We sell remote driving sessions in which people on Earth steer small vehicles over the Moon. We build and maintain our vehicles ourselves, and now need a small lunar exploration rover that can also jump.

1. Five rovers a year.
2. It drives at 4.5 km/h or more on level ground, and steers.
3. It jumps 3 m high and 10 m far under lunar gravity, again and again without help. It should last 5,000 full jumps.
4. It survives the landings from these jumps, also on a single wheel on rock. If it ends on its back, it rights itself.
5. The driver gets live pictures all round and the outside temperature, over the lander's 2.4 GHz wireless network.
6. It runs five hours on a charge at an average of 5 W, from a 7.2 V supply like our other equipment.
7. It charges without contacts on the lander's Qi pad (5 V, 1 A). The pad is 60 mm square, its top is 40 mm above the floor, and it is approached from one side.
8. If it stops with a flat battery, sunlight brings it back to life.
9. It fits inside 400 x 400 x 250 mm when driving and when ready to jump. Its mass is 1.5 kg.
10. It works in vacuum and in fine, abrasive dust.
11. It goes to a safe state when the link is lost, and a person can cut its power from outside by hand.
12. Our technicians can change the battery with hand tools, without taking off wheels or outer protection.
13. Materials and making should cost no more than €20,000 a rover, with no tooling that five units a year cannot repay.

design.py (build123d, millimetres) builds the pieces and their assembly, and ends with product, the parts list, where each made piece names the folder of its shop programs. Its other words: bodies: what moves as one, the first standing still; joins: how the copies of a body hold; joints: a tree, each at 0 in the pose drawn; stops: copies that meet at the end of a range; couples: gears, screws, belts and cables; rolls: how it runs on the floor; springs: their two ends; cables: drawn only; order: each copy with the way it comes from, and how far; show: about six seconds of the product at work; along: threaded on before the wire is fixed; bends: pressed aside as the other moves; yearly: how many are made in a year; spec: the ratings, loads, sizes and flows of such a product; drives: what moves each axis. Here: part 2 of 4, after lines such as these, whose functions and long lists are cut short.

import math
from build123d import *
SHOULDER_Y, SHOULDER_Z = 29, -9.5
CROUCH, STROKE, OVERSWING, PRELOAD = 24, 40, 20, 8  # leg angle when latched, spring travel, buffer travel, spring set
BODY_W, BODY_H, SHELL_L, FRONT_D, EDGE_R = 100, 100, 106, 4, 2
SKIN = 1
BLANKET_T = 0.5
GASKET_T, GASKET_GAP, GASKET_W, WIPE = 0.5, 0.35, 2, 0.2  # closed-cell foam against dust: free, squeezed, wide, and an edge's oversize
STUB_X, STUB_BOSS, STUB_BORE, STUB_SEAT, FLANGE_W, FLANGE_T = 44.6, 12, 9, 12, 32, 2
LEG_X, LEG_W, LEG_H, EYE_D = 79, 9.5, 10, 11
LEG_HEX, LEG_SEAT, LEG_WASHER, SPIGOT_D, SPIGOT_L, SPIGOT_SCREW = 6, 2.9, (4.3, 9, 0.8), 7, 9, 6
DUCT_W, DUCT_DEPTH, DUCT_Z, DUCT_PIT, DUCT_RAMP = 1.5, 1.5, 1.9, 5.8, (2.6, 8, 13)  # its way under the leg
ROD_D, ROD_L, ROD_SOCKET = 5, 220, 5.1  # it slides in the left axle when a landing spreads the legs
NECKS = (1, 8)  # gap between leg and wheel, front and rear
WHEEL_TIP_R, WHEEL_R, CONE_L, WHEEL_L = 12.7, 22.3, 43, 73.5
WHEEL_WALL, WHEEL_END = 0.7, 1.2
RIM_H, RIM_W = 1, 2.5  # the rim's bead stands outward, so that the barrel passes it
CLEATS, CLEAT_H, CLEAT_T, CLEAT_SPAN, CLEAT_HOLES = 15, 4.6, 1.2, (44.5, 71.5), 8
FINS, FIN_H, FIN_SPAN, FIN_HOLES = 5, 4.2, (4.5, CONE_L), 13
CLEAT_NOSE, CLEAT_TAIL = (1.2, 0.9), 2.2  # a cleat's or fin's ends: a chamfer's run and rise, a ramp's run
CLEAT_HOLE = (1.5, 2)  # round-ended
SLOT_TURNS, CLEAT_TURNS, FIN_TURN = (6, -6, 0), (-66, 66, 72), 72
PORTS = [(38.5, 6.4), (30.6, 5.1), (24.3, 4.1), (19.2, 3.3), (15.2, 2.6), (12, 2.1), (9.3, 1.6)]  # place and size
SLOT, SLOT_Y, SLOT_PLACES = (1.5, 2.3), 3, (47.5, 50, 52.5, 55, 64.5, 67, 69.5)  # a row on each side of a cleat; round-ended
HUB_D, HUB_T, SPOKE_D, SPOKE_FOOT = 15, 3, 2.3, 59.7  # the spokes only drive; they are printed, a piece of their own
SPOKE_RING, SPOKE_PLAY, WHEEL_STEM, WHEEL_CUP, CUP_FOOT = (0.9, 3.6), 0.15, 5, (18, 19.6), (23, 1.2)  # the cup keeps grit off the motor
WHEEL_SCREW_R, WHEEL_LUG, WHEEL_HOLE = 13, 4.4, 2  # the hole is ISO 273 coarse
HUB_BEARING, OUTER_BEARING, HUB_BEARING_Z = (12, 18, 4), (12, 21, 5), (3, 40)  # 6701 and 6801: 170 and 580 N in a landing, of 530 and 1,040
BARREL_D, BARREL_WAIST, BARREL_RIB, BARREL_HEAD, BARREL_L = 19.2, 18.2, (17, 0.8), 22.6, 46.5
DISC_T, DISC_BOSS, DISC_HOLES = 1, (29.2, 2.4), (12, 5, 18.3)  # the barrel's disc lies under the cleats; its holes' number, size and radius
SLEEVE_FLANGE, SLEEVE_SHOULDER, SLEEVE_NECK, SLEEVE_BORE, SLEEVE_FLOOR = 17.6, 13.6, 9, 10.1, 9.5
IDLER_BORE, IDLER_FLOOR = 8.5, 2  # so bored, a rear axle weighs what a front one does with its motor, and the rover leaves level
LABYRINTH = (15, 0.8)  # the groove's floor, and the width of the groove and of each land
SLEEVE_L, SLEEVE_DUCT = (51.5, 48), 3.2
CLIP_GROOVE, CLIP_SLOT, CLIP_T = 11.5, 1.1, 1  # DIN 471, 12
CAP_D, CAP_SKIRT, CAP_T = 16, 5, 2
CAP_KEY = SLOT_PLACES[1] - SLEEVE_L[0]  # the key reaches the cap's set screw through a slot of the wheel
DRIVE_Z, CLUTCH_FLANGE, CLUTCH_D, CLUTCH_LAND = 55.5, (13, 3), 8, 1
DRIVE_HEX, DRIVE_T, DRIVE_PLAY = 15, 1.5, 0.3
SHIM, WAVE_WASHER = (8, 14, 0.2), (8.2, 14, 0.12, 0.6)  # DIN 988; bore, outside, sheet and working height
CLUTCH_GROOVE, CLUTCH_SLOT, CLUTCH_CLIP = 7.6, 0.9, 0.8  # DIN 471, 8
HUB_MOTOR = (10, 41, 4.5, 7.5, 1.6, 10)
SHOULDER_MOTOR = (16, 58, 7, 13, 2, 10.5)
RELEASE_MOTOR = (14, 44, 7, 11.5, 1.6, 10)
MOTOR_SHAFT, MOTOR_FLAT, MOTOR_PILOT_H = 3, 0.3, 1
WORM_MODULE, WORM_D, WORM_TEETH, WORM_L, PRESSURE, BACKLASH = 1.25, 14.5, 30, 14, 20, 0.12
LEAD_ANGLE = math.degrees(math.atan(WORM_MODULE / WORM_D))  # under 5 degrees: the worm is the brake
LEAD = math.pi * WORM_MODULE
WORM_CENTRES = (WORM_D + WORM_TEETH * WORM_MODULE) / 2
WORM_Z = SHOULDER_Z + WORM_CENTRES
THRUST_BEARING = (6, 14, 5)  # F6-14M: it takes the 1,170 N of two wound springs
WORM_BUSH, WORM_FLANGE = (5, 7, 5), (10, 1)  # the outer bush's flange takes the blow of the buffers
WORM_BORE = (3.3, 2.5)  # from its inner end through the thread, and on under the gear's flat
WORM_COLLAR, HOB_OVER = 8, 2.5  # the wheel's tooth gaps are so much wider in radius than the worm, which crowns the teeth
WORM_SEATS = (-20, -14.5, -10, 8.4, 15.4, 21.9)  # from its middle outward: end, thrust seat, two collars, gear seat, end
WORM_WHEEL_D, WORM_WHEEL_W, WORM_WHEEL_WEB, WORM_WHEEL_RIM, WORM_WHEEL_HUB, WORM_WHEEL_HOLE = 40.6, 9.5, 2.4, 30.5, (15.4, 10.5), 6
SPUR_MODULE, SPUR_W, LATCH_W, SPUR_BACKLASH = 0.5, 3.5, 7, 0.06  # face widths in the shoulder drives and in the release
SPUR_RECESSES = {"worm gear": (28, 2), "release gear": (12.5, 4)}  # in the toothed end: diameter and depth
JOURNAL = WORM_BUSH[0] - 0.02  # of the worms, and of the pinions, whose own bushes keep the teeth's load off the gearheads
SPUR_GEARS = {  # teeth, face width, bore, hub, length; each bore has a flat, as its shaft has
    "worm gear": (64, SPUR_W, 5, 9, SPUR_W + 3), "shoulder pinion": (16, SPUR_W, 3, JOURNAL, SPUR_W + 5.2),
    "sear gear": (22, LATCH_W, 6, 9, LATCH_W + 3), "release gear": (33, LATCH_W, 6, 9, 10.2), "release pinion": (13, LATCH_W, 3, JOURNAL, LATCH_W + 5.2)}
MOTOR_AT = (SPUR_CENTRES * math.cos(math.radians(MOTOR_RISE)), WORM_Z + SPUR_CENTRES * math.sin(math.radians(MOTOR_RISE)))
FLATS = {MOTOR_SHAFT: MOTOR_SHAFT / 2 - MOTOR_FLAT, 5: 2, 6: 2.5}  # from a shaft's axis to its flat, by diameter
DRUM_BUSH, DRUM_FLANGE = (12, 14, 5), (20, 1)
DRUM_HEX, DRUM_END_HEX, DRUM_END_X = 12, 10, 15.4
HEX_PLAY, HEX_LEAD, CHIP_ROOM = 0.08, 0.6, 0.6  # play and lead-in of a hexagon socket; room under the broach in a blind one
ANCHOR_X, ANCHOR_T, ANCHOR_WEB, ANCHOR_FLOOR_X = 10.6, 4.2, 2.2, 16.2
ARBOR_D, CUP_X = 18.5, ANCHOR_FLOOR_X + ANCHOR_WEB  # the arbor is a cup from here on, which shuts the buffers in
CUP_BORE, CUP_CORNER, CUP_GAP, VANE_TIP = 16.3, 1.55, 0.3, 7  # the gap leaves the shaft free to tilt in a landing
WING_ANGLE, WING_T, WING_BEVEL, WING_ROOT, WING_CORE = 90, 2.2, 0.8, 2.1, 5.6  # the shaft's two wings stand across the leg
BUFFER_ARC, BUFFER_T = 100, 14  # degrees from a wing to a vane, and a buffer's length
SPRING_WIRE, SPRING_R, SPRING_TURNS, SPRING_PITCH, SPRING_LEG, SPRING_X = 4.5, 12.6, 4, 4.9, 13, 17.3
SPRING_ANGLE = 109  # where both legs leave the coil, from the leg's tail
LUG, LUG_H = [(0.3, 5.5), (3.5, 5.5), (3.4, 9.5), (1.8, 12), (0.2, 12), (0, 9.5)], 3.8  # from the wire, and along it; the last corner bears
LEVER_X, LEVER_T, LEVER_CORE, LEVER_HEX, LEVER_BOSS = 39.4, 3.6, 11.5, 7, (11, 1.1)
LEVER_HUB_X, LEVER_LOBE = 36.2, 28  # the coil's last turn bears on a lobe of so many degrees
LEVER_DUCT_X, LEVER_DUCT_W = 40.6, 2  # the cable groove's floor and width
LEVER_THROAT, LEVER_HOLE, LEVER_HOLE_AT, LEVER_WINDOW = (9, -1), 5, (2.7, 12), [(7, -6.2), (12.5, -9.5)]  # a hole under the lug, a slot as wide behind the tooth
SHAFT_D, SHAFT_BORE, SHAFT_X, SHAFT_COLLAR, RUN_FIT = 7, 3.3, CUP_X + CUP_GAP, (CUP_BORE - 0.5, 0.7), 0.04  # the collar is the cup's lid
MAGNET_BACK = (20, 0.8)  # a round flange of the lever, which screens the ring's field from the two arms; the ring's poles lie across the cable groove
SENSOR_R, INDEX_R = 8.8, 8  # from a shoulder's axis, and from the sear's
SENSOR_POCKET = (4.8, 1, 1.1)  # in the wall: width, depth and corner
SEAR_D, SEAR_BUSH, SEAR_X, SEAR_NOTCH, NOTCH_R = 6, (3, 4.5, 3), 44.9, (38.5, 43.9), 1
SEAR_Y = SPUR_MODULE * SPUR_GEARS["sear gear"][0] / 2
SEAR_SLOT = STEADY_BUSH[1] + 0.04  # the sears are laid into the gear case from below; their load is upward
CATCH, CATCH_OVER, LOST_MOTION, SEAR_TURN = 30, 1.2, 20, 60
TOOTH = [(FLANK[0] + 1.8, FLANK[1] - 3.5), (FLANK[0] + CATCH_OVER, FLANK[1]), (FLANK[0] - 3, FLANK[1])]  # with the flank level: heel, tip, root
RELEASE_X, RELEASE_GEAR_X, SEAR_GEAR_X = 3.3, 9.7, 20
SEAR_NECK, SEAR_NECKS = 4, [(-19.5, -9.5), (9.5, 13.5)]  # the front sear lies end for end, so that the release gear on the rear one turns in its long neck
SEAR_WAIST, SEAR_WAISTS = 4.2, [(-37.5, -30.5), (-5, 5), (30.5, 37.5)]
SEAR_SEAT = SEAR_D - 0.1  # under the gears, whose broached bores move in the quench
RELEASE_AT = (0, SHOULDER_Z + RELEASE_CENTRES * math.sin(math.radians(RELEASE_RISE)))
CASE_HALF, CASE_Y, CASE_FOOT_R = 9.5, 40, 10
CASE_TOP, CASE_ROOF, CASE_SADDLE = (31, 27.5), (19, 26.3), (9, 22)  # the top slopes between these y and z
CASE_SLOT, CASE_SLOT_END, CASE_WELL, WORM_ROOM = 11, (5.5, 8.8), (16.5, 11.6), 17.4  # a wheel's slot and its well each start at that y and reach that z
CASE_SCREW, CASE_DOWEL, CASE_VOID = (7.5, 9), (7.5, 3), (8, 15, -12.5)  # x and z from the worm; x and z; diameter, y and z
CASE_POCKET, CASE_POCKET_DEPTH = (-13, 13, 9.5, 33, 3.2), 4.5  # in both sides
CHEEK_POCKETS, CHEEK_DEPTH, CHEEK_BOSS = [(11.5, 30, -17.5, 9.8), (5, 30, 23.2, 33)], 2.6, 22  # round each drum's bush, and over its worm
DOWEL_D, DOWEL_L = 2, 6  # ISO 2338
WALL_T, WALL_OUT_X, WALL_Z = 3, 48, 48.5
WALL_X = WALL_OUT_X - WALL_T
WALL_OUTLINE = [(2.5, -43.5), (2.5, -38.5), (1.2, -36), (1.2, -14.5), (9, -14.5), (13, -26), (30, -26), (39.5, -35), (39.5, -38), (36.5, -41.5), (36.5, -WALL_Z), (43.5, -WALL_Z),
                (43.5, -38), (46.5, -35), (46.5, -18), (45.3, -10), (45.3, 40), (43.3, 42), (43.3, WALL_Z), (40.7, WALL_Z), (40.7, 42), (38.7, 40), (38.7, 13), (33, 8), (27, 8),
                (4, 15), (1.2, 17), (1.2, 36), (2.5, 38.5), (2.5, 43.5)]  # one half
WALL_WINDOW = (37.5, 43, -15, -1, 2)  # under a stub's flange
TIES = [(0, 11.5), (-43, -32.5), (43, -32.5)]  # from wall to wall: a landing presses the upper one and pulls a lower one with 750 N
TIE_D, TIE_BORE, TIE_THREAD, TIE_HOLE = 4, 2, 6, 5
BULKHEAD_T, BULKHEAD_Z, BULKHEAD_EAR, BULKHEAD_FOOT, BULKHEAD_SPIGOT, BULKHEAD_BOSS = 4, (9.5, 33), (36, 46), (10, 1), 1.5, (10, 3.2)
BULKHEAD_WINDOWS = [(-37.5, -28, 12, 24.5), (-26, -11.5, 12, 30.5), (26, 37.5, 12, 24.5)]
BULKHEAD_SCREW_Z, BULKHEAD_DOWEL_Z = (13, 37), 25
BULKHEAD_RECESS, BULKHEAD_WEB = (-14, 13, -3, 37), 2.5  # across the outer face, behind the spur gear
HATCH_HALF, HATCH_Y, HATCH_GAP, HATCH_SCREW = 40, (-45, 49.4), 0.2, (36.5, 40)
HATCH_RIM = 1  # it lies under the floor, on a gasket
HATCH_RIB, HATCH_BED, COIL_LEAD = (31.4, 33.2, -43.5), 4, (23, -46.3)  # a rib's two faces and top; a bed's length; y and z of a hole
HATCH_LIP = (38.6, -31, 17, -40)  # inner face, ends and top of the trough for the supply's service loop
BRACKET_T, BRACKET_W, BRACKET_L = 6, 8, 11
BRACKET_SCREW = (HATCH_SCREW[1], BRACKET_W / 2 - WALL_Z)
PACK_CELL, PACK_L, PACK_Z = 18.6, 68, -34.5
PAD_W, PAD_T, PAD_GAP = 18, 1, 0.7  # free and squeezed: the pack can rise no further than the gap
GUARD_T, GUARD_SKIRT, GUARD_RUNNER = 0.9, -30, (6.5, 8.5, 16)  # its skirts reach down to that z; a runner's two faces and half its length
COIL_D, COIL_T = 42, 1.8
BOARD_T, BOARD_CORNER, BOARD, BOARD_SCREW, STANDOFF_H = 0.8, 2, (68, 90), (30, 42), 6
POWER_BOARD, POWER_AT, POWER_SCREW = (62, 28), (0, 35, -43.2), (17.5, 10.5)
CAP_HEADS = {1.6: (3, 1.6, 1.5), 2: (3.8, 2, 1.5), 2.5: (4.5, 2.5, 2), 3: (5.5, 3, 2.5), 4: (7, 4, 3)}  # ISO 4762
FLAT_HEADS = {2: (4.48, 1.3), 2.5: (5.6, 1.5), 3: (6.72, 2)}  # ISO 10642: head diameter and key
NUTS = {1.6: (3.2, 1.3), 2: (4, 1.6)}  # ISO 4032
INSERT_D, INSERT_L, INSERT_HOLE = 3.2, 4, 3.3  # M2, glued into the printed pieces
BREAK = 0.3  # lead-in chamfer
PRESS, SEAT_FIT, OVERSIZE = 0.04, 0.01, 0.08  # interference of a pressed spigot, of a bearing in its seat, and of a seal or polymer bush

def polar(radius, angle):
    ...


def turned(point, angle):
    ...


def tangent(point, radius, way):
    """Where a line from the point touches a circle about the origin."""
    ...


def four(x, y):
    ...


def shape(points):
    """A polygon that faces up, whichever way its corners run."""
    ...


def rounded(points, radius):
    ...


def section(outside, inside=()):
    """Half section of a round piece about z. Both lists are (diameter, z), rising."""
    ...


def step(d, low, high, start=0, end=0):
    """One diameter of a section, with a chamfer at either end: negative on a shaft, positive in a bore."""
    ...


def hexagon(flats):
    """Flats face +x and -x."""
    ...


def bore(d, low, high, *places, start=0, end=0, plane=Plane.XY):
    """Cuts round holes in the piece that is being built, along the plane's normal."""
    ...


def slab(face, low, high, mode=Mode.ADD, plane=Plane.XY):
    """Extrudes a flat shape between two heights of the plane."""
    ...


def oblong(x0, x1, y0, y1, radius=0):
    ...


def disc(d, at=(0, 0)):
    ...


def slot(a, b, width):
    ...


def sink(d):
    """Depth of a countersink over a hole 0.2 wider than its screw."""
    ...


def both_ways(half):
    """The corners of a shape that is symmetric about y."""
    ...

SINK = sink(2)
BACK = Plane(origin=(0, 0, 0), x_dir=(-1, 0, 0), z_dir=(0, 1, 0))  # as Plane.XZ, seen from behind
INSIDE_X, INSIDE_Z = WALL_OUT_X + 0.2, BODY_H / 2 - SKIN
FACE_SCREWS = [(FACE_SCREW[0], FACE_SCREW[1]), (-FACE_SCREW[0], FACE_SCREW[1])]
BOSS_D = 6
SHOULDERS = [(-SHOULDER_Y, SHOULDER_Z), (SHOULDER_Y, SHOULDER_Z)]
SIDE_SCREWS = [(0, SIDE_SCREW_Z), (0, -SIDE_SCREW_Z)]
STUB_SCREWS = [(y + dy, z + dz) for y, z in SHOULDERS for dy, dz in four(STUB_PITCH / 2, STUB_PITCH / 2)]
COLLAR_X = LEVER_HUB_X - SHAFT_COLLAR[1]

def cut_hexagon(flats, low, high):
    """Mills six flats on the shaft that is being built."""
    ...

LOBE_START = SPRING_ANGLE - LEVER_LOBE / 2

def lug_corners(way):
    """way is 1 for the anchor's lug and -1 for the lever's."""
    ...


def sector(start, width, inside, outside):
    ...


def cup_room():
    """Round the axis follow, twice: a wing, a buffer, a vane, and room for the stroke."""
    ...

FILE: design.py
def buffer_face():
    with BuildSketch() as face:
        add(sector(WING_ANGLE, BUFFER_ARC, WING_CORE + 0.1, CUP_BORE - 0.1))
        Rectangle(2 * ARBOR_D, WING_T, rotation=WING_ANGLE, mode=Mode.SUBTRACT)
        fillet([v for v in face.vertices() if v.Y > 1 and v.Y < WING_CORE], WING_ROOT + 0.1)
        fillet(face.vertices().sort_by(Axis.Y)[0], CUP_CORNER + 0.05)
    return face.sketch


def make_buffer():
    """Polyurethane of 55 Shore D. A pair takes the 2 J that are left in a leg after the jump, squeezed by 18 per cent at 13 N m and 16 MPa;
    a leg that is fired in the air squeezes them until they fill the cup."""
    with BuildPart() as buffer:
        slab(buffer_face(), 0, BUFFER_T)
    return buffer.part


def anchor_plate():
    lug = lug_corners(1)
    with BuildSketch() as plate:
        Circle(ARBOR_D / 2)
        add(shape([(0, 0), tangent(lug[1], ARBOR_D / 2, -1), *lug[1:5], tangent(lug[4], ARBOR_D / 2, 1)]))
    return plate.sketch


ANCHOR_Z = [x - ANCHOR_X for x in (ANCHOR_FLOOR_X, CUP_X, COLLAR_X - CUP_GAP, LEVER_HUB_X - CUP_GAP)]  # floors of socket and cup, ends of the vanes and of the cup


def make_anchor_a():
    """The driven end of a spring: lug, and a hollow arbor with two vanes."""
    socket, floor, vanes, end = ANCHOR_Z
    with BuildPart() as anchor:
        slab(anchor_plate(), 0, ANCHOR_T)
        slab(shape(lug_corners(1)), ANCHOR_T, ANCHOR_T + LUG_H)
        slab(disc(ARBOR_D), ANCHOR_T, end)
        slab(cup_room(), floor, vanes, Mode.SUBTRACT)
        bore(CUP_BORE, vanes, end, end=BREAK)
        slab(hexagon(DRUM_END_HEX), 0, socket - CHIP_ROOM, Mode.SUBTRACT)
        bore(DRUM_END_HEX, 0, socket, start=BREAK)
        bore(3.2, 0, floor, end=sink(3))
    return anchor.part


def make_anchor_b():
    return mirror(make_anchor_a(), Plane.XZ)


def lever_hub():
    """A core that is drawn out to a lobe under the coil."""
    first, last = polar(ARBOR_D / 2, LOBE_START), polar(ARBOR_D / 2, LOBE_START + LEVER_LOBE)
    with BuildSketch() as hub:
        add(shape([(0, 0), tangent(first, LEVER_CORE / 2, -1), first, polar(ARBOR_D / 2 + 0.5, SPRING_ANGLE), last, tangent(last, LEVER_CORE / 2, 1)]))
        Circle(ARBOR_D / 2, mode=Mode.INTERSECT)
        Circle(LEVER_CORE / 2)
    return hub.sketch


def lever_plate(level=TOOTH):
    tooth, lug = [turned(p, -CROUCH - CATCH) for p in level], lug_corners(-1)
    back = polar(ARBOR_D / 2, LOBE_START + 180)
    with BuildSketch() as plate:
        add(lever_hub())
        add(shape([(0, 0), tangent(back, LEVER_CORE / 2, -1), back, *tooth, LEVER_THROAT, *lug[4:0:-1], polar(ARBOR_D / 2, LOBE_START + LEVER_LOBE)]))
        fillet([v for v in plate.vertices() if math.dist((v.X, v.Y), LEVER_THROAT) < 0.01], 2.5)
    return plate.sketch


def lever_back(level=TOOTH):
    """The plate with the flange behind the ring magnet."""
    with BuildSketch() as back:
        add(lever_plate(level))
        Circle(MAGNET_BACK[0] / 2)
        fillet([v for v in back.vertices() if abs(math.hypot(v.X, v.Y) - MAGNET_BACK[0] / 2) < 0.01], 2.5)
    return back.sketch


LEVER_Z = [x - LEVER_X for x in (LEVER_HUB_X, LEVER_DUCT_X)]  # end of the hub, cable groove
MAGNET_BACK_Z = LEVER_T - MAGNET_BACK[1]


def make_lever_a():
    """The leg's end of a spring, with the tooth that the sear holds. Its inner face lies at z = 0."""
    hub, duct = LEVER_Z
    top = LEVER_T + LEVER_BOSS[1]
    with BuildPart() as lever:
        slab(lever_plate(), 0, LEVER_T)
        slab(lever_back(), MAGNET_BACK_Z, LEVER_T)
        slab(shape(lug_corners(-1)), -LUG_H, 0)
        slab(lever_hub(), hub, 0)
        slab(disc(LEVER_BOSS[0] - RUN_FIT), LEVER_T, top)
        slab(hexagon(LEVER_HEX), hub, top, Mode.SUBTRACT)
        bore(LEVER_HEX, hub, hub + 1, start=HEX_LEAD)
        bore(LEVER_HOLE, 0, LEVER_T, LEVER_HOLE_AT)
        slab(slot(*LEVER_WINDOW, LEVER_HOLE), 0, MAGNET_BACK_Z, Mode.SUBTRACT)
        slab(oblong(-ARBOR_D, 0, -LEVER_DUCT_W / 2, LEVER_DUCT_W / 2), duct, top, Mode.SUBTRACT)
    return lever.part


def make_lever_b():
    return mirror(make_lever_a(), Plane.XZ)


SPRING_TIPS = [(SPRING_R, SPRING_LEG, 0), (SPRING_R, -SPRING_LEG, SPRING_TURNS * SPRING_PITCH)]


def make_torsion_spring_a():
    """Wound left-handed, so that cocking draws it tighter; free, its legs stand PRELOAD further apart, set on a gauge within 1 degree."""
    with BuildSketch(Plane.XZ) as wire:
        with Locations((SPRING_R, 0)):
            Circle(SPRING_WIRE / 2)
    with BuildPart() as winding:
        sweep(wire.sketch, Edge.make_helix(SPRING_PITCH, SPRING_PITCH, SPRING_R, lefthand=True), is_frenet=True)
    with BuildPart() as spring:
        extrude(wire.sketch, amount=-SPRING_LEG)
        add([Pos(0, 0, k * SPRING_PITCH) * winding.part for k in range(SPRING_TURNS)], clean=False)
        extrude(Pos(0, 0, SPRING_TURNS * SPRING_PITCH) * wire.sketch, amount=SPRING_LEG, clean=False)
    return spring.part


def make_torsion_spring_b():
    return mirror(make_torsion_spring_a(), Plane.XZ)


DRUM_HUB_X, DRUM_THREAD = WORM_WHEEL_HUB[1] / 2, 6
DRUM_HALF = [(13.6, DRUM_HUB_X - 0.1), *step(DRUM_BUSH[0] - RUN_FIT, DRUM_HUB_X - 0.1, ANCHOR_X), *step(11.3, ANCHOR_X, DRUM_END_X, 0, -HEX_LEAD)]
DRUM_OUT = [(d, -x) for d, x in DRUM_HALF[::-1]] + DRUM_HALF
DRUM_HEXES = [(DRUM_HEX - HEX_PLAY, -DRUM_HUB_X, DRUM_HUB_X), (DRUM_END_HEX - HEX_PLAY, ANCHOR_X, DRUM_END_X), (DRUM_END_HEX - HEX_PLAY, -DRUM_END_X, -ANCHOR_X)]


def make_drum_shaft():
    with BuildPart() as shaft:
        revolve(section(DRUM_OUT), Axis.Z)
        slab(disc(2 * DRUM_HEX) - hexagon(DRUM_HEXES[0][0]), 0.1 - DRUM_HUB_X, DRUM_HUB_X - 0.1, Mode.SUBTRACT)
        for flats, low, high in DRUM_HEXES[1:]:
            cut_hexagon(flats, low, high)
        bore(2.5, -DRUM_END_X, DRUM_END_X)
        bore(3, DRUM_END_X - DRUM_THREAD, DRUM_END_X)
        bore(3, -DRUM_END_X, DRUM_THREAD - DRUM_END_X)
    return shaft.part


# ---------------------------------------------------------------- gearing

def involute(module, teeth, backlash):
    """Radii of base, pitch, tip and root, and half a tooth's angle at a radius."""
    pitch, pressure = module * teeth / 2, math.radians(PRESSURE)
    base = pitch * math.cos(pressure)

    def half(r):
        roll = math.acos(min(base / r, 1))
        return math.degrees(math.pi / 2 / teeth - backlash / 2 / pitch + math.tan(pressure) - pressure - math.tan(roll) + roll)

    return base, pitch, pitch + module, pitch - 1.25 * module, half


def gear_face(module, teeth, backlash, phase=0):
    """Involute teeth; the first stands at the angle phase."""
    base, pitch, tip, root, half = involute(module, teeth, backlash)
    radii = [max(base, root), pitch, tip]
    with BuildLine() as tooth:
        for way in (-1, 1):
            ThreePointArc(*[polar(r, way * half(r)) for r in radii])
            if base > root:
                Line(polar(root, way * half(base)), polar(base, way * half(base)))
        CenterArc((0, 0), tip, -half(tip), 2 * half(tip))
        CenterArc((0, 0), root, half(radii[0]), 360 / teeth - 2 * half(radii[0]))
    return Face(Wire([edge.rotate(Axis.Z, phase + 360 * k / teeth) for k in range(teeth) for edge in tooth.edges()]))


def spur_blank(kind):
    """Outside and pilot hole."""
    teeth, face, hole, hub, length = SPUR_GEARS[kind]
    tip, pilot, (recess, floor) = SPUR_MODULE * (teeth + 2), 2 * FLATS[hole], SPUR_RECESSES.get(kind, (0, 0))
    lead_in = 0 if kind == "worm gear" else (hole - pilot) / 2 + BREAK
    return [*step(tip, 0, face), *step(hub, face, length)], [*(step(recess, 0, floor) if recess else []), *step(pilot, floor, length, lead_in)]


def flatted_bore(kind):
    """The release gear's has a ridge in place of the flat, which leaves its sear free to run ahead."""
    d = SPUR_GEARS[kind][2]
    plain = disc(d) & oblong(-d, FLATS[d] + 0.02, -d, d)
    return plain + plain.rotate(Axis.Z, LOST_MOTION) if kind == "release gear" else plain


SPUR_SCREWS = {kind: SPUR_GEARS[kind][1] + 1.5 for kind in ("worm gear", "sear gear")}  # these have a set screw, at that height
SPUR_HOLES = [polar(9.7, 30 + 60 * k) for k in range(6)]  # they lighten the large gear
SPUR_HOLE_D = 8.5


def spur_gear(kind):
    """Flat and set screw lie toward +x; the teeth stand a quarter pitch on, so that two alike mesh when their screws point apart."""
    teeth, face, hole, hub, length = SPUR_GEARS[kind]
    with BuildPart() as gear:
        revolve(section(*spur_blank(kind)), Axis.Z)
        slab(flatted_bore(kind), 0, length, Mode.SUBTRACT)
        slab(disc(SPUR_MODULE * (teeth + 4)) - gear_face(SPUR_MODULE, teeth, SPUR_BACKLASH, phase=90 / teeth), 0, face, Mode.SUBTRACT)
        if kind in SPUR_SCREWS:
            bore(2, 0, hub / 2, (0, SPUR_SCREWS[kind]), plane=Plane.YZ)
        if kind == "worm gear":
            bore(SPUR_HOLE_D, 0, face, *SPUR_HOLES)
    return gear.part


def make_spur_gear():
    return spur_gear("worm gear")


def make_shoulder_pinion():
    return spur_gear("shoulder pinion")


def make_sear_gear():
    return spur_gear("sear gear")


def make_release_gear():
    return spur_gear("release gear")


def make_release_pinion():
    return spur_gear("release pinion")


WORM_WHEEL_HOLES = [polar((WORM_WHEEL_RIM + WORM_WHEEL_HUB[0]) / 4, 60 * k) for k in range(6)]


def make_worm_wheel():
    """Throated, so that it bears on lines. At 22 N m DIN 3996 gives 600 MPa on the flanks and 60 in the roots; this bronze bears 660 and 128 for good."""
    base, pitch, tip, root, half = involute(WORM_MODULE, WORM_TEETH, BACKLASH)
    with BuildSketch() as gap:
        with BuildLine():
            feet, mouths = [], []
            for way in (-1, 1):
                flank = [polar(r, way * (180 / WORM_TEETH - half(r))) for r in (root, base, pitch, tip + 0.3)]
                Line(*flank[:2])
                ThreePointArc(*flank[1:])
                feet.append(flank[0])
                mouths.append(flank[-1])
            Line(*feet)
            Line(*mouths)
        make_face()
    hob_axis = Axis((WORM_CENTRES + HOB_OVER, 0, 0), (0, *polar(1, -LEAD_ANGLE)))
    with BuildPart() as hob:
        revolve(gap.sketch.rotate(hob_axis, -60), hob_axis, 120)
    with BuildPart() as wheel:
        revolve(Plane.XZ * (oblong(0, WORM_WHEEL_D / 2, -WORM_WHEEL_W / 2, WORM_WHEEL_W / 2) - disc(2 * (WORM_CENTRES - tip), (WORM_CENTRES, 0))), Axis.Z)
        add([Rot(0, 0, 360 * (k + 0.5) / WORM_TEETH) * hob.part for k in range(WORM_TEETH)], mode=Mode.SUBTRACT)
        bore(WORM_WHEEL_RIM, WORM_WHEEL_WEB / 2, WORM_WHEEL_W)
        bore(WORM_WHEEL_RIM, -WORM_WHEEL_W, -WORM_WHEEL_WEB / 2)
        slab(disc(WORM_WHEEL_HUB[0]), -DRUM_HUB_X, DRUM_HUB_X)
        slab(hexagon(DRUM_HEX), -DRUM_HUB_X, DRUM_HUB_X, Mode.SUBTRACT)
        bore(DRUM_HEX, -DRUM_HUB_X, DRUM_HUB_X, start=HEX_LEAD, end=HEX_LEAD)
        bore(WORM_WHEEL_HOLE, -WORM_WHEEL_WEB, WORM_WHEEL_WEB, *WORM_WHEEL_HOLES)
    return wheel.part


WORM_OUT = [*step(JOURNAL, *WORM_SEATS[:2], -BREAK), *step(THRUST_BEARING[0], *WORM_SEATS[1:3]), *step(WORM_COLLAR, WORM_SEATS[2], -WORM_L / 2),
            *step(WORM_D + 2 * WORM_MODULE, -WORM_L / 2, WORM_L / 2), *step(WORM_COLLAR, WORM_L / 2, WORM_SEATS[3]), *step(JOURNAL, WORM_SEATS[3], WORM_SEATS[5], 0, -BREAK)]
WORM_IN = [*step(WORM_BORE[0], WORM_SEATS[0], WORM_L / 2), *step(WORM_BORE[1], WORM_L / 2, WORM_SEATS[-1])]
WORM_ROOT = WORM_D - 2.5 * WORM_MODULE
WORM_GAP = LEAD / 2 + BACKLASH - 2.5 * WORM_MODULE * math.tan(math.radians(PRESSURE))  # width of the groove's floor


def make_worm():
    """Right-handed, single start; the groove crosses +x in the worm's middle."""
    depth = 2.5 * WORM_MODULE
    flare = WORM_GAP / 2 + depth * math.tan(math.radians(PRESSURE))
    with BuildSketch(Plane.XZ) as groove:
        add(shape([(WORM_ROOT / 2, -WORM_GAP / 2), (WORM_ROOT / 2 + depth, -flare), (WORM_ROOT / 2 + depth, flare), (WORM_ROOT / 2, WORM_GAP / 2)]))
    with BuildPart() as turn:
        sweep(groove.sketch, Edge.make_helix(LEAD, LEAD, WORM_D / 2), is_frenet=True)
    with BuildPart() as worm:
        revolve(section(WORM_OUT, WORM_IN).rotate(Axis.Z, 90), Axis.Z)
        for k in range(-3, 3):
            add(Pos(0, 0, k * LEAD) * turn.part, mode=Mode.SUBTRACT, clean=False)
        slab(oblong(FLATS[WORM_BUSH[0]], WORM_D, -WORM_D, WORM_D), *WORM_SEATS[4:], Mode.SUBTRACT)
    return worm.part


SEAR_END_X = WALL_OUT_X - 0.2
SEAR_SEATS = [(SEAR_WAISTS[0][1], SEAR_NECKS[0][0]), (SEAR_NECKS[1][1], SEAR_WAISTS[2][0])]
SEAR_SPANS = {ends: d for d, spans in ((SEAR_WAIST, SEAR_WAISTS), (SEAR_NECK, SEAR_NECKS), (SEAR_SEAT, SEAR_SEATS)) for ends in spans}  # where it is thinner than its body
SEAR_SHOULDERS = sorted({-SEAR_X, SEAR_X}.union(*SEAR_SPANS))
SEAR_OUT = [*step(SEAR_BUSH[0] - 0.02, -SEAR_END_X, -SEAR_X, -BREAK),
            *[point for ends in zip(SEAR_SHOULDERS, SEAR_SHOULDERS[1:]) for point in step(SEAR_SPANS.get(ends, SEAR_D - RUN_FIT), *ends)],
            *step(SEAR_BUSH[0] - 0.02, SEAR_X, SEAR_END_X, 0, -BREAK)]
SEAR_NOTCHES = [SEAR_NOTCH, (-SEAR_NOTCH[1], -SEAR_NOTCH[0])]
SEAR_FLATS = [(SEAR_NECKS[0][0], -SEAR_X), (SEAR_NECKS[1][1], SEAR_X)]  # for the gears, from each neck outward

def make_sear():
    """Half round where the teeth pass: open while the notches (+x) face the levers. Their edges are honed round."""
    with BuildPart() as sear:
        revolve(section(SEAR_OUT), Axis.Z)
        for ends in SEAR_FLATS:
            slab(oblong(FLATS[SEAR_D], SEAR_D, -SEAR_D, SEAR_D), *sorted(ends), Mode.SUBTRACT)
        for low, high in SEAR_NOTCHES:
            slab(oblong(0, SEAR_D, low, high, NOTCH_R), -SEAR_D, SEAR_D, Mode.SUBTRACT, Plane.XZ)
    return sear.part


# ---------------------------------------------------------------- chassis

SEARS = [(-SEAR_Y, SHOULDER_Z), (SEAR_Y, SHOULDER_Z)]
RELEASE_SCREWS = [(RELEASE_AT[0], RELEASE_AT[1] + way * RELEASE_MOTOR[3] / 2) for way in (1, -1)]
RELEASE_SEAT = RELEASE_X + 4  # the screw heads are sunk to here
CASE_SCREWS = [(x, WORM_Z + z) for x, z in four(*CASE_SCREW)]  # round the worm, so that the buffers' blow does not prise them
CASE_VOIDS = [(CASE_VOID[1], CASE_VOID[2]), (-CASE_VOID[1], CASE_VOID[2])]
THRUST_Y = SHOULDER_Y + WORM_SEATS[2] - THRUST_BEARING[2]
WORM_BORES = [(WORM_ROOM, SHOULDER_Y + WORM_SEATS[2]), (THRUST_BEARING[1] + 0.1, THRUST_Y), (WORM_BUSH[1], 0)]  # diameter, and y of the floor
TAP_DEPTH, CASE_TAP, DOWEL_DEPTH, DOWEL_HOLE = 5.7, 7, DOWEL_L - WALL_T, 5.5
CASE_BOTTOM = SHOULDER_Z - CASE_FOOT_R


def case_outline():
    """Seen from the side."""
    right = [(CASE_Y, CASE_BOTTOM), (CASE_Y, CASE_TOP[1]), CASE_TOP, CASE_ROOF, CASE_SADDLE]
    with BuildSketch() as outline:
        add(shape([*right, *[(-y, z) for y, z in right[::-1]]]))
        fillet(outline.vertices().group_by(Axis.Y)[0], CASE_FOOT_R)
        fillet([v for v in outline.vertices() if abs(v.Y - CASE_SADDLE[1]) < 0.01], 6)
    return outline.sketch


def sear_slots():
    with BuildSketch() as slots:
        with Locations(*[(y, CASE_BOTTOM) for y, z in SEARS]):
            SlotCenterToCenter(2 * CASE_FOOT_R, SEAR_SLOT, rotation=90)
        add(oblong(-CASE_Y, CASE_Y, CASE_BOTTOM - 3, CASE_TOP[1]), mode=Mode.INTERSECT)
    return slots.sketch


def wheel_room(start, way):
    """Seen from below."""
    return oblong(-CASE_SLOT / 2, CASE_SLOT / 2, way * start, way * (CASE_Y + 7), 5.2)


def cheek_pockets():
    with BuildSketch() as pockets:
        add([oblong(*pocket) for pocket in CHEEK_POCKETS])
        add(disc(CHEEK_BOSS, SHOULDERS[1]), mode=Mode.SUBTRACT)
        fillet(pockets.vertices(), 2.1)
        mirror(about=Plane.YZ)
    return pockets.sketch


def make_gear_case():
    """Both worms and their wheels; the thrust of one worm meets that of the other in its middle."""
    left = Plane.YZ
    with BuildPart() as case:
        slab(case_outline(), -CASE_HALF, CASE_HALF, plane=left)
        for end, way in ((Plane.XZ, -1), (BACK, 1)):
            for start, top in (CASE_SLOT_END, CASE_WELL):
                slab(wheel_room(start, way), CASE_BOTTOM, top, Mode.SUBTRACT)
            for d, floor in WORM_BORES:
                bore(d, floor, CASE_Y, (0, WORM_Z), plane=end)
            bore(2, CASE_Y - CASE_TAP, CASE_Y, *CASE_SCREWS, plane=end)
            bore(1.6, CASE_Y - CASE_TAP - 1.2, CASE_Y, *CASE_SCREWS, plane=end)
            bore(DOWEL_D, CASE_Y - DOWEL_HOLE, CASE_Y, CASE_DOWEL, plane=end)
        bore(DRUM_BUSH[1], -CASE_HALF, CASE_HALF, *SHOULDERS, start=BREAK, end=BREAK, plane=left)
        slab(sear_slots(), -CASE_HALF, CASE_HALF, Mode.SUBTRACT, left)
        for low in (-CASE_HALF, CASE_HALF - CASE_POCKET_DEPTH):
            slab(oblong(*CASE_POCKET), low, low + CASE_POCKET_DEPTH, Mode.SUBTRACT, left)
        for low in (-CASE_HALF, CASE_HALF - CHEEK_DEPTH):
            slab(cheek_pockets(), low, low + CHEEK_DEPTH, Mode.SUBTRACT, left)
        bore(TIE_HOLE, -CASE_HALF, CASE_HALF, TIES[0], plane=left)
        bore(CASE_VOID[0], -CASE_HALF, CASE_HALF, *CASE_VOIDS, plane=left)
        bore(RELEASE_MOTOR[0] + 0.2, -CASE_HALF, RELEASE_X, RELEASE_AT, plane=left)
        bore(WORM_BUSH[1], RELEASE_X, CASE_HALF, RELEASE_AT, end=BREAK, plane=left)
        bore(1.7, RELEASE_X, CASE_HALF, *RELEASE_SCREWS, plane=left)
        bore(3.2, RELEASE_SEAT, CASE_HALF, *RELEASE_SCREWS, plane=left)
    return case.part


BULKHEAD_Y = CASE_Y + BULKHEAD_T / 2
MOTOR_SCREWS = [(MOTOR_AT[0], MOTOR_AT[1] + way * SHOULDER_MOTOR[3] / 2) for way in (1, -1)]
HEAD_SINK = 2.1  # counterbore for M2
BOSS_TOP = BULKHEAD_T + BULKHEAD_BOSS[1]


def bulkhead_outline():
    (low, high), (ear, top), (foot, sole) = BULKHEAD_Z, BULKHEAD_EAR, BULKHEAD_FOOT
    right = [(CASE_SLOT / 2, low), (CASE_SLOT / 2, sole), (foot, sole), (foot, low), (WALL_X, low), (WALL_X, top), (ear, top), (ear, high)]
    with BuildSketch() as outline:
        add(shape([*right, *[(-x, z) for x, z in right[::-1]]]))
        fillet([v for v in outline.vertices() if abs(v.X) < WALL_X - 1 and v.Y > sole + 1], 2.1)
    return outline.sketch


def make_bulkhead():
    """Ties the gear case to the walls, and carries a motor and the bushes of worm and pinion. Its inner face lies at z = 0; y is the rover's z."""
    worm = (0, WORM_Z)
    with BuildPart() as wall:
        slab(bulkhead_outline(), 0, BULKHEAD_T)
        slab(disc(WORM_ROOM - RUN_FIT, worm) & bulkhead_outline(), -BULKHEAD_SPIGOT, 0)
        slab(disc(BULKHEAD_BOSS[0], MOTOR_AT), BULKHEAD_T, BOSS_TOP)
        slab(oblong(*BULKHEAD_RECESS), BULKHEAD_WEB, BULKHEAD_T, Mode.SUBTRACT)
        for window in BULKHEAD_WINDOWS:
            slab(oblong(*window, 3.2), 0, BULKHEAD_T, Mode.SUBTRACT)
        bore(WORM_BUSH[1], -BULKHEAD_SPIGOT, BULKHEAD_T, worm, start=BREAK)
        bore(WORM_BUSH[1], 0, BOSS_TOP, MOTOR_AT, start=BREAK, end=BREAK)
        bore(2.2, 0, BULKHEAD_T, *MOTOR_SCREWS)
        bore(4, BULKHEAD_T - HEAD_SINK, BOSS_TOP, *MOTOR_SCREWS)
        bore(2.2, 0, BULKHEAD_T, *CASE_SCREWS)
        bore(DOWEL_D, 0, BULKHEAD_T, CASE_DOWEL)
        for low in (-WALL_X, WALL_X - DOWEL_HOLE):
            bore(DOWEL_D, low, low + DOWEL_HOLE, (BULKHEAD_DOWEL_Z, BULKHEAD_T / 2), plane=Plane.YZ)
        bore(2, 0, BULKHEAD_T, *FACE_SCREWS)
        for d, depth in ((2, TAP_DEPTH), (1.6, TAP_DEPTH + 1.5)):
            edge = [(z, BULKHEAD_T / 2) for z in BULKHEAD_SCREW_Z]
            bore(d, WALL_X - depth, WALL_X, *edge, plane=Plane.YZ)
            bore(d, -WALL_X, depth - WALL_X, *edge, plane=Plane.YZ)
            bore(d, BULKHEAD_Z[1] - depth, BULKHEAD_Z[1], (BOARD_SCREW[0], BULKHEAD_T / 2), (-BOARD_SCREW[0], BULKHEAD_T / 2), plane=BACK)
    return wall.part


WALL_SCREWS = [(way * y, z) for way in (-1, 1) for y, z in (*[(BULKHEAD_Y, z) for z in BULKHEAD_SCREW_Z], BRACKET_SCREW)]
WALL_DOWELS = [(way * BULKHEAD_Y, BULKHEAD_DOWEL_Z) for way in (-1, 1)]  # they bring the stubs into line with the drums


SENSOR_PLACES = [*[(y, z + SENSOR_R) for y, z in SHOULDERS], (-SEAR_Y, SHOULDER_Z + INDEX_R)]


def wall_face():
    with BuildSketch() as face:
        add(rounded(both_ways(WALL_OUTLINE), 1))
        add(oblong(*WALL_WINDOW), mode=Mode.SUBTRACT)
        mirror(oblong(*WALL_WINDOW), Plane.YZ, mode=Mode.SUBTRACT)
    return face.sketch


def sensor_pockets():
    with BuildSketch() as pockets:
        with Locations(*SENSOR_PLACES):
            RectangleRounded(SENSOR_POCKET[0], SENSOR_POCKET[0], SENSOR_POCKET[2])
    return pockets.sketch


def make_chassis_wall():
    """With bulkheads and cross ties it holds the stubs: they tilt 0.2 degrees at take-off, and an upright landing gives 280 MPa."""
    with BuildPart() as wall:
        slab(wall_face(), 0, WALL_T)
        slab(sensor_pockets(), 0, SENSOR_POCKET[1], Mode.SUBTRACT)
        bore(STUB_BOSS, 0, WALL_T, *SHOULDERS)
        bore(SEAR_BUSH[1], 0, WALL_T, *SEARS)
        bore(DOWEL_D, 0, WALL_T, *WALL_DOWELS)
        bore(2, 0, WALL_T, *STUB_SCREWS, *SIDE_SCREWS)
        bore(2.2, 0, WALL_T, *WALL_SCREWS, end=SINK)
        bore(2.7, 0, WALL_T, *TIES, end=sink(2.5))
    return wall.part


TIE_OUT = step(TIE_D, -WALL_X, WALL_X, -0.1, -0.1)


def make_cross_tie():
    with BuildPart() as tie:
        revolve(section(TIE_OUT, step(TIE_BORE, -WALL_X, WALL_X)), Axis.Z)
        for d, depth in ((2.5, TIE_THREAD), (2.05, TIE_THREAD + 1.5)):
            bore(d, -WALL_X, depth - WALL_X)
            bore(d, WALL_X - depth, WALL_X)
    return tie.part


POWER_HOLES = four(*POWER_SCREW)
PACK_CELLS = [(PACK_CELL / 2, PACK_Z), (-PACK_CELL / 2, PACK_Z)]
POWER_POSTS = [(x, y + POWER_AT[1]) for x, y in POWER_HOLES]


def round_hatch(grown):
    return oblong(HATCH_GAP - HATCH_HALF - grown, HATCH_HALF - HATCH_GAP + grown, HATCH_Y[0] + HATCH_GAP - grown, HATCH_Y[1] - HATCH_GAP + grown, 2 + grown)


def make_hatch_gasket():
    with BuildPart() as gasket:
        slab(round_hatch(GASKET_W) - round_hatch(0), 0, GASKET_T)
    return gasket.part


def make_battery_hatch():
    """Sunk in the floor, with beds for the battery and posts for the power board."""
    floor, front, (inner, outer, rib) = -INSIDE_Z, HATCH_Y[0], HATCH_RIB
    end, bed, rim = PACK_L / 2 + 0.3, PACK_CELL + 1.2, -BODY_H / 2 - GASKET_GAP
    with BuildPart() as hatch:
        slab(round_hatch(0), rim, floor)
        slab(round_hatch(GASKET_W), rim - HATCH_RIM, rim)
        slab(round_hatch(-SKIN), rim - HATCH_RIM, -BODY_H / 2, Mode.SUBTRACT)
        for side in (1, -1):
            slab(oblong(side * inner, side * outer, front + 1, -front), floor, rib)
            slab(oblong(side * (end - HATCH_BED), side * (end + SKIN), -bed, bed), floor, PACK_Z - 3)
        slab(oblong(HATCH_LIP[0], HATCH_HALF - HATCH_GAP, *HATCH_LIP[1:3]), floor, HATCH_LIP[3])
        for cell in PACK_CELLS:
            bore(PACK_CELL, -end, end, cell, plane=Plane.YZ)
        slab(oblong(-end, end, -2, 2), PACK_Z - 5.5, PACK_Z, Mode.SUBTRACT)
        for place in POWER_POSTS:
            slab(disc(BOSS_D, place), floor, POWER_AT[2])
        bore(INSERT_HOLE, POWER_AT[2] - INSERT_L - 1, POWER_AT[2], *POWER_POSTS)
        for place in four(*HATCH_SCREW):
            slab(disc(BOSS_D, place), floor, -WALL_Z)
        bore(2.2, -BODY_H / 2, -WALL_Z, *four(*HATCH_SCREW))
        bore(2, -outer, -inner, COIL_LEAD, plane=Plane.YZ)
    return hatch.part


def make_floor_blanket():
    with BuildPart() as blanket:
        slab(oblong(1 + HATCH_BED - PACK_L / 2, PACK_L / 2 - HATCH_BED - 1, HATCH_Y[0] + 2, HATCH_SCREW[1], 2), 0, BLANKET_T)
        bore(COIL_D + 1, 0, BLANKET_T)
        bore(BOSS_D + 1, 0, BLANKET_T, *POWER_POSTS[2:])
    return blanket.part


def make_hatch_bracket():
    """It stands on the wall at z = 0, and takes the hatch's screw from -y."""
    with BuildPart() as bracket:
        slab(oblong(-BRACKET_T / 2, BRACKET_T / 2, -BRACKET_W / 2, BRACKET_W / 2), -BRACKET_L, 0)
        for d, depth in ((2, TAP_DEPTH), (1.6, TAP_DEPTH + 1.5)):
            bore(d, -depth, 0)
            bore(d, BRACKET_W / 2 - depth, BRACKET_W / 2, (0, HATCH_SCREW[0] - WALL_X), plane=Plane.XZ)
    return bracket.part


def make_battery_pad():
    with BuildPart() as pad:
        slab(oblong(-PAD_W / 2, PAD_W / 2, -PAD_W / 2, PAD_W / 2, 2), 0, PAD_T)
    return pad.part


def make_battery_guard():
    """A saddle between the pack and the worm wheels' teeth; its runners stand against the gear case."""
    inner, outer, half = GUARD_RUNNER
    with BuildSketch() as room:
        with Locations((0, PACK_Z)):
            SlotCenterToCenter(PACK_CELL, PACK_CELL + 2 * PAD_GAP)
    with BuildPart() as guard:
        slab(offset(room.sketch, GUARD_T, mode=Mode.PRIVATE), -CASE_HALF, CASE_HALF, plane=Plane.YZ)
        for low in (-outer, inner):
            slab(oblong(-half, half, GUARD_SKIRT, CASE_BOTTOM), low, low + outer - inner, plane=Plane.YZ)
        slab(room.sketch, -CASE_HALF, CASE_HALF, Mode.SUBTRACT, Plane.YZ)
        split(bisect_by=Plane.XY.offset(GUARD_SKIRT))
    return guard.part


def board(size, holes):
    with BuildPart() as plate:
        slab(oblong(-size[0] / 2, size[0] / 2, -size[1] / 2, size[1] / 2, BOARD_CORNER), 0, BOARD_T)
        bore(2.2, 0, BOARD_T, *holes)
    return plate.part


def make_motor_board():
    return board(BOARD, four(*BOARD_SCREW))


def make_video_board():
    return board(BOARD, four(*BOARD_SCREW))


def make_power_board():
    return board(POWER_BOARD, POWER_HOLES)


# ---------------------------------------------------------------- wheels and hubs

FIN_ROWS = [360 * k / FINS + 180 / CLEATS for k in range(FINS)]
PORT_ROWS = [angle + 180 / FINS for angle in FIN_ROWS]
WHEEL_SCREWS = [polar(WHEEL_SCREW_R, 120 * k) for k in range(3)]  # screws and key pass between the spokes
CLEAT, FIN = (CLEAT_SPAN, CLEAT_H, CLEAT_HOLES), (FIN_SPAN, FIN_H, FIN_HOLES)
DRUM_R, DISC_Z, RIM_Z, GLUE_PLAY = WHEEL_R - WHEEL_WALL, BARREL_L - DISC_T, WHEEL_L - RIM_W, 0.04


def skin_r(z):
    return WHEEL_TIP_R + (WHEEL_R - WHEEL_TIP_R) * min(z / CONE_L, 1)


WHEEL_OUT = [(2 * WHEEL_TIP_R, 0), *step(2 * WHEEL_R, CONE_L, RIM_Z), *step(2 * (WHEEL_R + RIM_H), RIM_Z, WHEEL_L)]
WHEEL_IN = [*step(BARREL_D + GLUE_PLAY, 0, WHEEL_END, 0, BREAK), (2 * (skin_r(WHEEL_END) - WHEEL_WALL), WHEEL_END), *step(2 * (DRUM_R - 0.5), CONE_L - 2, DISC_Z),
            *step(2 * DRUM_R, DISC_Z, WHEEL_L, 0, BREAK)]


def ridge_outline(span, height, holes):
    """A cleat or a fin, from foot to foot, as (radius, z)."""
    (low, high), (run, rise) = span, CLEAT_NOSE
    return [(skin_r(z) + up, z) for up, z in ((0, low), (height - rise, low), (height, low + run), (height, high - CLEAT_TAIL), (0, high))]


def ridge_holes(span, height, holes, turn):
    """The middles of its holes, while it stands at that angle."""
    first, last = span[0] + 2.6, span[1] - 3.4
    return [(*polar(skin_r(z) + height / 2, turn), z) for z in (first + (last - first) * k / (holes - 1) for k in range(holes))]


def drum_slots(turn):
    """The middles of the slots beside a cleat that stands at that angle."""
    return [(*turned((WHEEL_R - WHEEL_WALL / 2, y), turn), z) for y in (SLOT_Y, -SLOT_Y) for z in SLOT_PLACES]


def piercings(size, places, turn):
    """Round-ended holes along x, turned back to a ridge that stands at 0."""
    with BuildPart() as holes:
        with BuildSketch(*[Plane(origin=place, x_dir=(0, 1, 0), z_dir=(1, 0, 0)) for place in places]):
            SlotOverall(size[1], size[0])
        extrude(amount=CLEAT_T, both=True)
    return Rot(0, 0, -turn) * holes.part


def ridge(sizes, turn):
    outline, holes = ridge_outline(*sizes), piercings(CLEAT_HOLE, ridge_holes(*sizes, turn), turn)
    with BuildPart() as pierced:
        slab(shape([*outline, *[(r - WHEEL_WALL / 2, z) for r, z in (outline[-1], outline[0])]]), -CLEAT_T / 2, CLEAT_T / 2, plane=Plane.XZ)
        add(holes, mode=Mode.SUBTRACT)
    return pierced.part


def make_wheel():
    """The narrow end lies at z = 0."""
    fin, cleats, slots = ridge(FIN, FIN_TURN), [ridge(CLEAT, turn) for turn in CLEAT_TURNS], [piercings(SLOT, drum_slots(turn), turn) for turn in SLOT_TURNS]
    with BuildPart() as ports:
        for z, d in PORTS:
            slab(disc(d, (0, z)), skin_r(z) - 3, WHEEL_R + 1, plane=Plane.YZ)
    with BuildPart() as wheel:
        revolve(section(WHEEL_OUT, WHEEL_IN), Axis.Z)
        add([Rot(0, 0, 360 * k / CLEATS) * slots[k % len(slots)] for k in range(CLEATS)], mode=Mode.SUBTRACT)
        add([Rot(0, 0, angle) * ports.part for angle in PORT_ROWS], mode=Mode.SUBTRACT)
        add([Rot(0, 0, angle) * fin for angle in FIN_ROWS])
        add([Rot(0, 0, 360 * k / CLEATS) * cleats[k % len(cleats)] for k in range(CLEATS)])
    return wheel.part


CLUTCH_STACK = [CLUTCH_FLANGE[1] + sum((DRIVE_T, SHIM[2], WAVE_WASHER[3], SHIM[2], CLUTCH_CLIP, CLUTCH_LAND)[:k]) for k in range(7)]  # where each lies, from the flange's back


def make_wheel_spokes():
    """Screwed to the barrel's disc; the hexagon socket takes the clutch's plate. z is the wheel's."""
    hub, outer, (foot, thick) = WHEEL_L - HUB_T, DRUM_R - SPOKE_PLAY, CUP_FOOT
    mouth, roof = DRIVE_Z + CLUTCH_STACK[0] - 1, DRIVE_Z + CLUTCH_STACK[-1] + 0.5
    with BuildPart() as spoke:
        start, head = Vector(outer - 0.6, 0, SPOKE_FOOT), Vector(HUB_D / 2 - 1.6, 0, hub + 1.4)
        slab(disc(SPOKE_D), 0, (head - start).length, plane=Plane(start, x_dir=(0, 1, 0), z_dir=head - start))
        slab(disc(2 * outer - 0.2), 0, WHEEL_L, Mode.INTERSECT)
    with BuildPart() as spokes:
        revolve(section([*step(foot, BARREL_L, BARREL_L + thick), *step(WHEEL_CUP[1], BARREL_L + thick, roof + 0.8), *step(WHEEL_STEM, roof + 1.6, hub - 1), *step(HUB_D, hub, WHEEL_L, 0, -0.5)],
                        [*step(WHEEL_CUP[0], BARREL_L, mouth), *step(0, mouth, WHEEL_L)]), Axis.Z)
        slab(hexagon(DRIVE_HEX + DRIVE_PLAY), mouth, roof, Mode.SUBTRACT)
        bore(DRIVE_HEX + DRIVE_PLAY, mouth, mouth + 1, start=HEX_LEAD)
        for place in WHEEL_SCREWS:
            slab(slot((0, 0), place, WHEEL_LUG) - disc(WHEEL_CUP[1]), BARREL_L, BARREL_L + thick)
        bore(WHEEL_HOLE, BARREL_L, BARREL_L + thick, *WHEEL_SCREWS)
        slab(disc(2 * outer) - disc(2 * (outer - SPOKE_RING[0])), SPOKE_FOOT - SPOKE_RING[1] / 2, SPOKE_FOOT + SPOKE_RING[1] / 2)
        add([Rot(0, 0, 360 * (k + 0.5) / CLEATS) * spoke.part for k in range(CLEATS)])
    return spokes.part


BARREL_SEAT, BOSS_Z = HUB_BEARING_Z[0] + HUB_BEARING[2], BARREL_L - DISC_BOSS[1]
BARREL_OUT = [*step(BARREL_D, 0, HUB_BEARING_Z[1] - 2), *step(BARREL_HEAD, HUB_BEARING_Z[1] - 0.8, BOSS_Z), (DISC_BOSS[0], BOSS_Z), (DISC_BOSS[0] + 2 * DISC_T, DISC_Z),
              *step(2 * DRUM_R - GLUE_PLAY, DISC_Z, BARREL_L)]
BARREL_IN = [*step(HUB_BEARING[1] - SEAT_FIT, 0, BARREL_SEAT, BREAK), *step(BARREL_RIB[0], BARREL_SEAT, BARREL_SEAT + BARREL_RIB[1]),
             *step(BARREL_WAIST, BARREL_SEAT + BARREL_RIB[1], HUB_BEARING_Z[1]), *step(OUTER_BEARING[1] - SEAT_FIT, HUB_BEARING_Z[1], BARREL_L, 0, BREAK)]
DISC_PLACES = [polar(DISC_HOLES[2], 360 * (k + 0.5) / DISC_HOLES[0]) for k in range(DISC_HOLES[0])]


def make_hub_barrel():
    """Bonded into the wheel; its disc leads a landing from the cleats to the outer bearing."""
    with BuildPart() as barrel:
        revolve(section(BARREL_OUT, BARREL_IN), Axis.Z)
        bore(DISC_HOLES[1], BOSS_Z, BARREL_L, *DISC_PLACES)
        bore(1.6, BOSS_Z, BARREL_L, *WHEEL_SCREWS)
    return barrel.part


CLIP_Z = HUB_BEARING_Z[1] + OUTER_BEARING[2]
SPIGOT_KEYS = [SPIGOT_SCREW - LEG_W - neck for neck in NECKS]  # where the set screw enters
SPIGOT_PORT = (-NECKS[0] - SPIGOT_L, DUCT_Z + 2 - LEG_W - NECKS[0])


def sleeve_profile(end):
    """Front (0) or rear (1); z = 0 is the wheel's narrow end. The grooved flange is the labyrinth."""
    neck, length, seat, (floor, land) = -NECKS[end], SLEEVE_L[end], HUB_BEARING[0], LABYRINTH
    outside = [*step(SLEEVE_NECK, neck, 0), *step(SLEEVE_FLANGE, 0, land), *step(floor, land, 2 * land),
               *step(SLEEVE_FLANGE, 2 * land, 3 * land), *step(SLEEVE_SHOULDER, 3 * land, HUB_BEARING_Z[0]),
               *step(seat, HUB_BEARING_Z[0], CLIP_Z), *step(CLIP_GROOVE, CLIP_Z, CLIP_Z + CLIP_SLOT), *step(seat - 0.02, CLIP_Z + CLIP_SLOT, length, 0, -0.2)]
    if end:
        spigot = [*step(SPIGOT_D + PRESS, neck - SPIGOT_L, neck - 0.2, -BREAK), (SPIGOT_D + PRESS + 0.4, neck)]
        return spigot + outside, [*step(ROD_SOCKET, neck - SPIGOT_L, IDLER_FLOOR, BREAK), *step(IDLER_BORE, IDLER_FLOOR, length)]
    return outside, [*step(SPIGOT_D, neck, SLEEVE_FLOOR, BREAK), *step(SLEEVE_BORE, SLEEVE_FLOOR, length)]


def make_motor_sleeve():
    with BuildPart() as sleeve:
        revolve(section(*sleeve_profile(0)), Axis.Z)
    return sleeve.part


PIN_OUT = step(SPIGOT_D + PRESS, SPIGOT_PORT[0], SLEEVE_FLOOR, -BREAK, -BREAK)


def make_axle_pin():
    """Hardened; it carries the motor sleeve in the leg, with 740 MPa in an upright landing."""
    with BuildPart() as pin:
        revolve(section(PIN_OUT, step(SLEEVE_DUCT, SPIGOT_PORT[0], SLEEVE_FLOOR)), Axis.Z)
        bore(2.1, 0, SPIGOT_D, (0, SPIGOT_KEYS[0]), plane=Plane.YZ)
        slab(oblong(-DUCT_W / 2, DUCT_W / 2, SPIGOT_PORT[0] - 1, SPIGOT_PORT[1], DUCT_W / 2 - 0.01), -SPIGOT_D, 0, Mode.SUBTRACT, Plane.YZ)
    return pin.part


def make_idler_sleeve():
    """Hardened, in one piece with its spigot."""
    with BuildPart() as sleeve:
        revolve(section(*sleeve_profile(1)), Axis.Z)
        bore(2.1, 0, SPIGOT_D, (0, SPIGOT_KEYS[1]), plane=Plane.YZ)
    return sleeve.part


CAP_OUT = step(CAP_D, -CAP_SKIRT, CAP_T, 0, -BREAK)
CAP_IN = [*step(HUB_BEARING[0], -CAP_SKIRT, 0, BREAK), *step(HUB_MOTOR[2], 0, CAP_T)]
CAP_SCREWS = [(0, way * HUB_MOTOR[3] / 2) for way in (1, -1)]


def make_motor_cap():
    with BuildPart() as cap:
        revolve(section(CAP_OUT, CAP_IN), Axis.Z)
        bore(1.7, 0, CAP_T, *CAP_SCREWS)
        bore(2, 0, CAP_D, (0, CAP_KEY), plane=Plane.YZ)
    return cap.part


CLUTCH_NECK = (CLUTCH_STACK[5] - CLUTCH_SLOT, CLUTCH_STACK[5])
CLUTCH_OUT = [*step(CLUTCH_FLANGE[0], 0, CLUTCH_FLANGE[1]), *step(CLUTCH_D - RUN_FIT, CLUTCH_FLANGE[1], CLUTCH_NECK[0]), *step(CLUTCH_GROOVE, *CLUTCH_NECK),
              *step(CLUTCH_D - RUN_FIT, CLUTCH_NECK[1], CLUTCH_STACK[6], 0, -0.2)]


def make_clutch_hub():
    with BuildPart() as hub:
        revolve(section(CLUTCH_OUT, step(MOTOR_SHAFT, 0, CLUTCH_STACK[6], BREAK)), Axis.Z)
        bore(2, 0, CLUTCH_FLANGE[0], (0, CLUTCH_FLANGE[1] / 2), plane=Plane.YZ)
    return hub.part


def make_drive_hex():
    """The clutch's friction plate: the wave washer presses it on the hub's flange, and the spokes' socket holds its hexagon."""
    with BuildPart() as drive:
        slab(hexagon(DRIVE_HEX), 0, DRIVE_T)
        bore(CLUTCH_D + 0.2, 0, DRIVE_T)
    return drive.part


# ---------------------------------------------------------------- bought pieces

def make_cap_screw(d, length):
    head, high, key = CAP_HEADS[d]
    with BuildPart() as screw:
        revolve(section([*step(d, -length, 0, -0.12 * d), *step(head, 0, high, 0, -0.08 * d)]), Axis.Z)
        slab(hexagon(key), 0.45 * high, high, Mode.SUBTRACT)
    return screw.part


def make_flat_screw(length, d=2):
    head, key = FLAT_HEADS[d]
    with BuildPart() as screw:
        revolve(section(step(d, -length, 0, -0.1 * d, (head - d) / 2)), Axis.Z)
        slab(hexagon(key), -0.44 * d, 0, Mode.SUBTRACT)
    return screw.part


def make_set_screw(length):
    with BuildPart() as screw:
        revolve(section(step(2, -length, 0, -0.24)), Axis.Z)
        slab(hexagon(0.9), -1.17, 0, Mode.SUBTRACT)
    return screw.part

def make_nut(d):
    with BuildPart() as nut:
        slab(hexagon(NUTS[d][0]), 0, NUTS[d][1])
        bore(d, 0, NUTS[d][1])
    return nut.part


def make_dowel():
    with BuildPart() as dowel:
        revolve(section(step(DOWEL_D, 0, DOWEL_L, -0.2, -0.2)), Axis.Z)
    return dowel.part


def make_standoff():
    with BuildPart() as post:
        slab(hexagon(NUTS[2][0]), 0, STANDOFF_H)
        slab(disc(2), -4, 0)
        bore(2, STANDOFF_H - 4.5, STANDOFF_H)
    return post.part


def make_ring(inside, outside, width):
    with BuildPart() as ring:
        revolve(section(step(outside, 0, width), step(inside, 0, width)), Axis.Z)
    return ring.part


def race(size):
    return size[0] + 0.32 * (size[1] - size[0])


def make_inner_ring(size):
    return make_ring(size[0], race(size), size[2])


def make_outer_ring(size):
    """With balls, cage and shields, which stand 0.3 back."""
    d, outside, width = size
    lip, balls = outside - 0.25 * (outside - d), race(size) + 0.1
    with BuildPart() as ring:
        revolve(section(step(outside, 0, width), [*step(lip, 0, 0.3), *step(balls, 0.3, width - 0.3), *step(lip, width - 0.3, width)]), Axis.Z)
    return ring.part


def oversize(size):
    """A polymer bush before it is pressed in."""
    return size[0], size[1] + OVERSIZE, size[2]


def make_flanged_bush(size, flange):
    """The flange stands on z = 0."""
    with BuildPart() as bush:
        revolve(section([*step(size[1], flange[1] - size[2], 0), *step(flange[0], 0, flange[1])], step(size[0], flange[1] - size[2], flange[1])), Axis.Z)
    return bush.part


THRUST_WASHER = 1.4


def make_thrust_shaft_washer():
    return make_ring(THRUST_BEARING[0], THRUST_BEARING[1] - 0.2, THRUST_WASHER)


def make_thrust_race():
    """Housing washer and ball cage."""
    return make_ring(THRUST_BEARING[0] + 0.2, THRUST_BEARING[1], THRUST_BEARING[2] - THRUST_WASHER)


def make_wave_washer():
    """Three waves, at its working height."""
    inside, outside, sheet, high = WAVE_WASHER
    edges = [Edge.make_spline([(*polar(d / 2, angle), (high - sheet) * math.cos(math.radians(1.5 * angle)) ** 2) for angle in range(0, 360, 10)], periodic=True) for d in (inside, outside)]
    with BuildPart() as washer:
        extrude(Face.make_surface_from_curves(*edges), amount=sheet, dir=(0, 0, 1))
    return washer.part


def make_circlip(groove, thick, lug=3.3, back=1.8, gap=2.6, wide=3, eye=1.7):
    inner, across = groove / 2, gap / 2 + wide / 2
    with BuildPart() as ring:
        with BuildSketch():
            with Locations((0, 0.2 * back)):
                Circle(inner + 0.8 * back)
            add(oblong(-across - wide / 2, across + wide / 2, -inner - lug, -0.6 * inner))
            Circle(inner + lug, mode=Mode.INTERSECT)
            Circle(inner, mode=Mode.SUBTRACT)
            add(oblong(-gap / 2, gap / 2, -2 * inner, 0), mode=Mode.SUBTRACT)
            with Locations((-across, -inner - 1.3), (across, -inner - 1.3)):
                Circle(eye / 2, mode=Mode.SUBTRACT)
        extrude(amount=thick)
    return ring.part
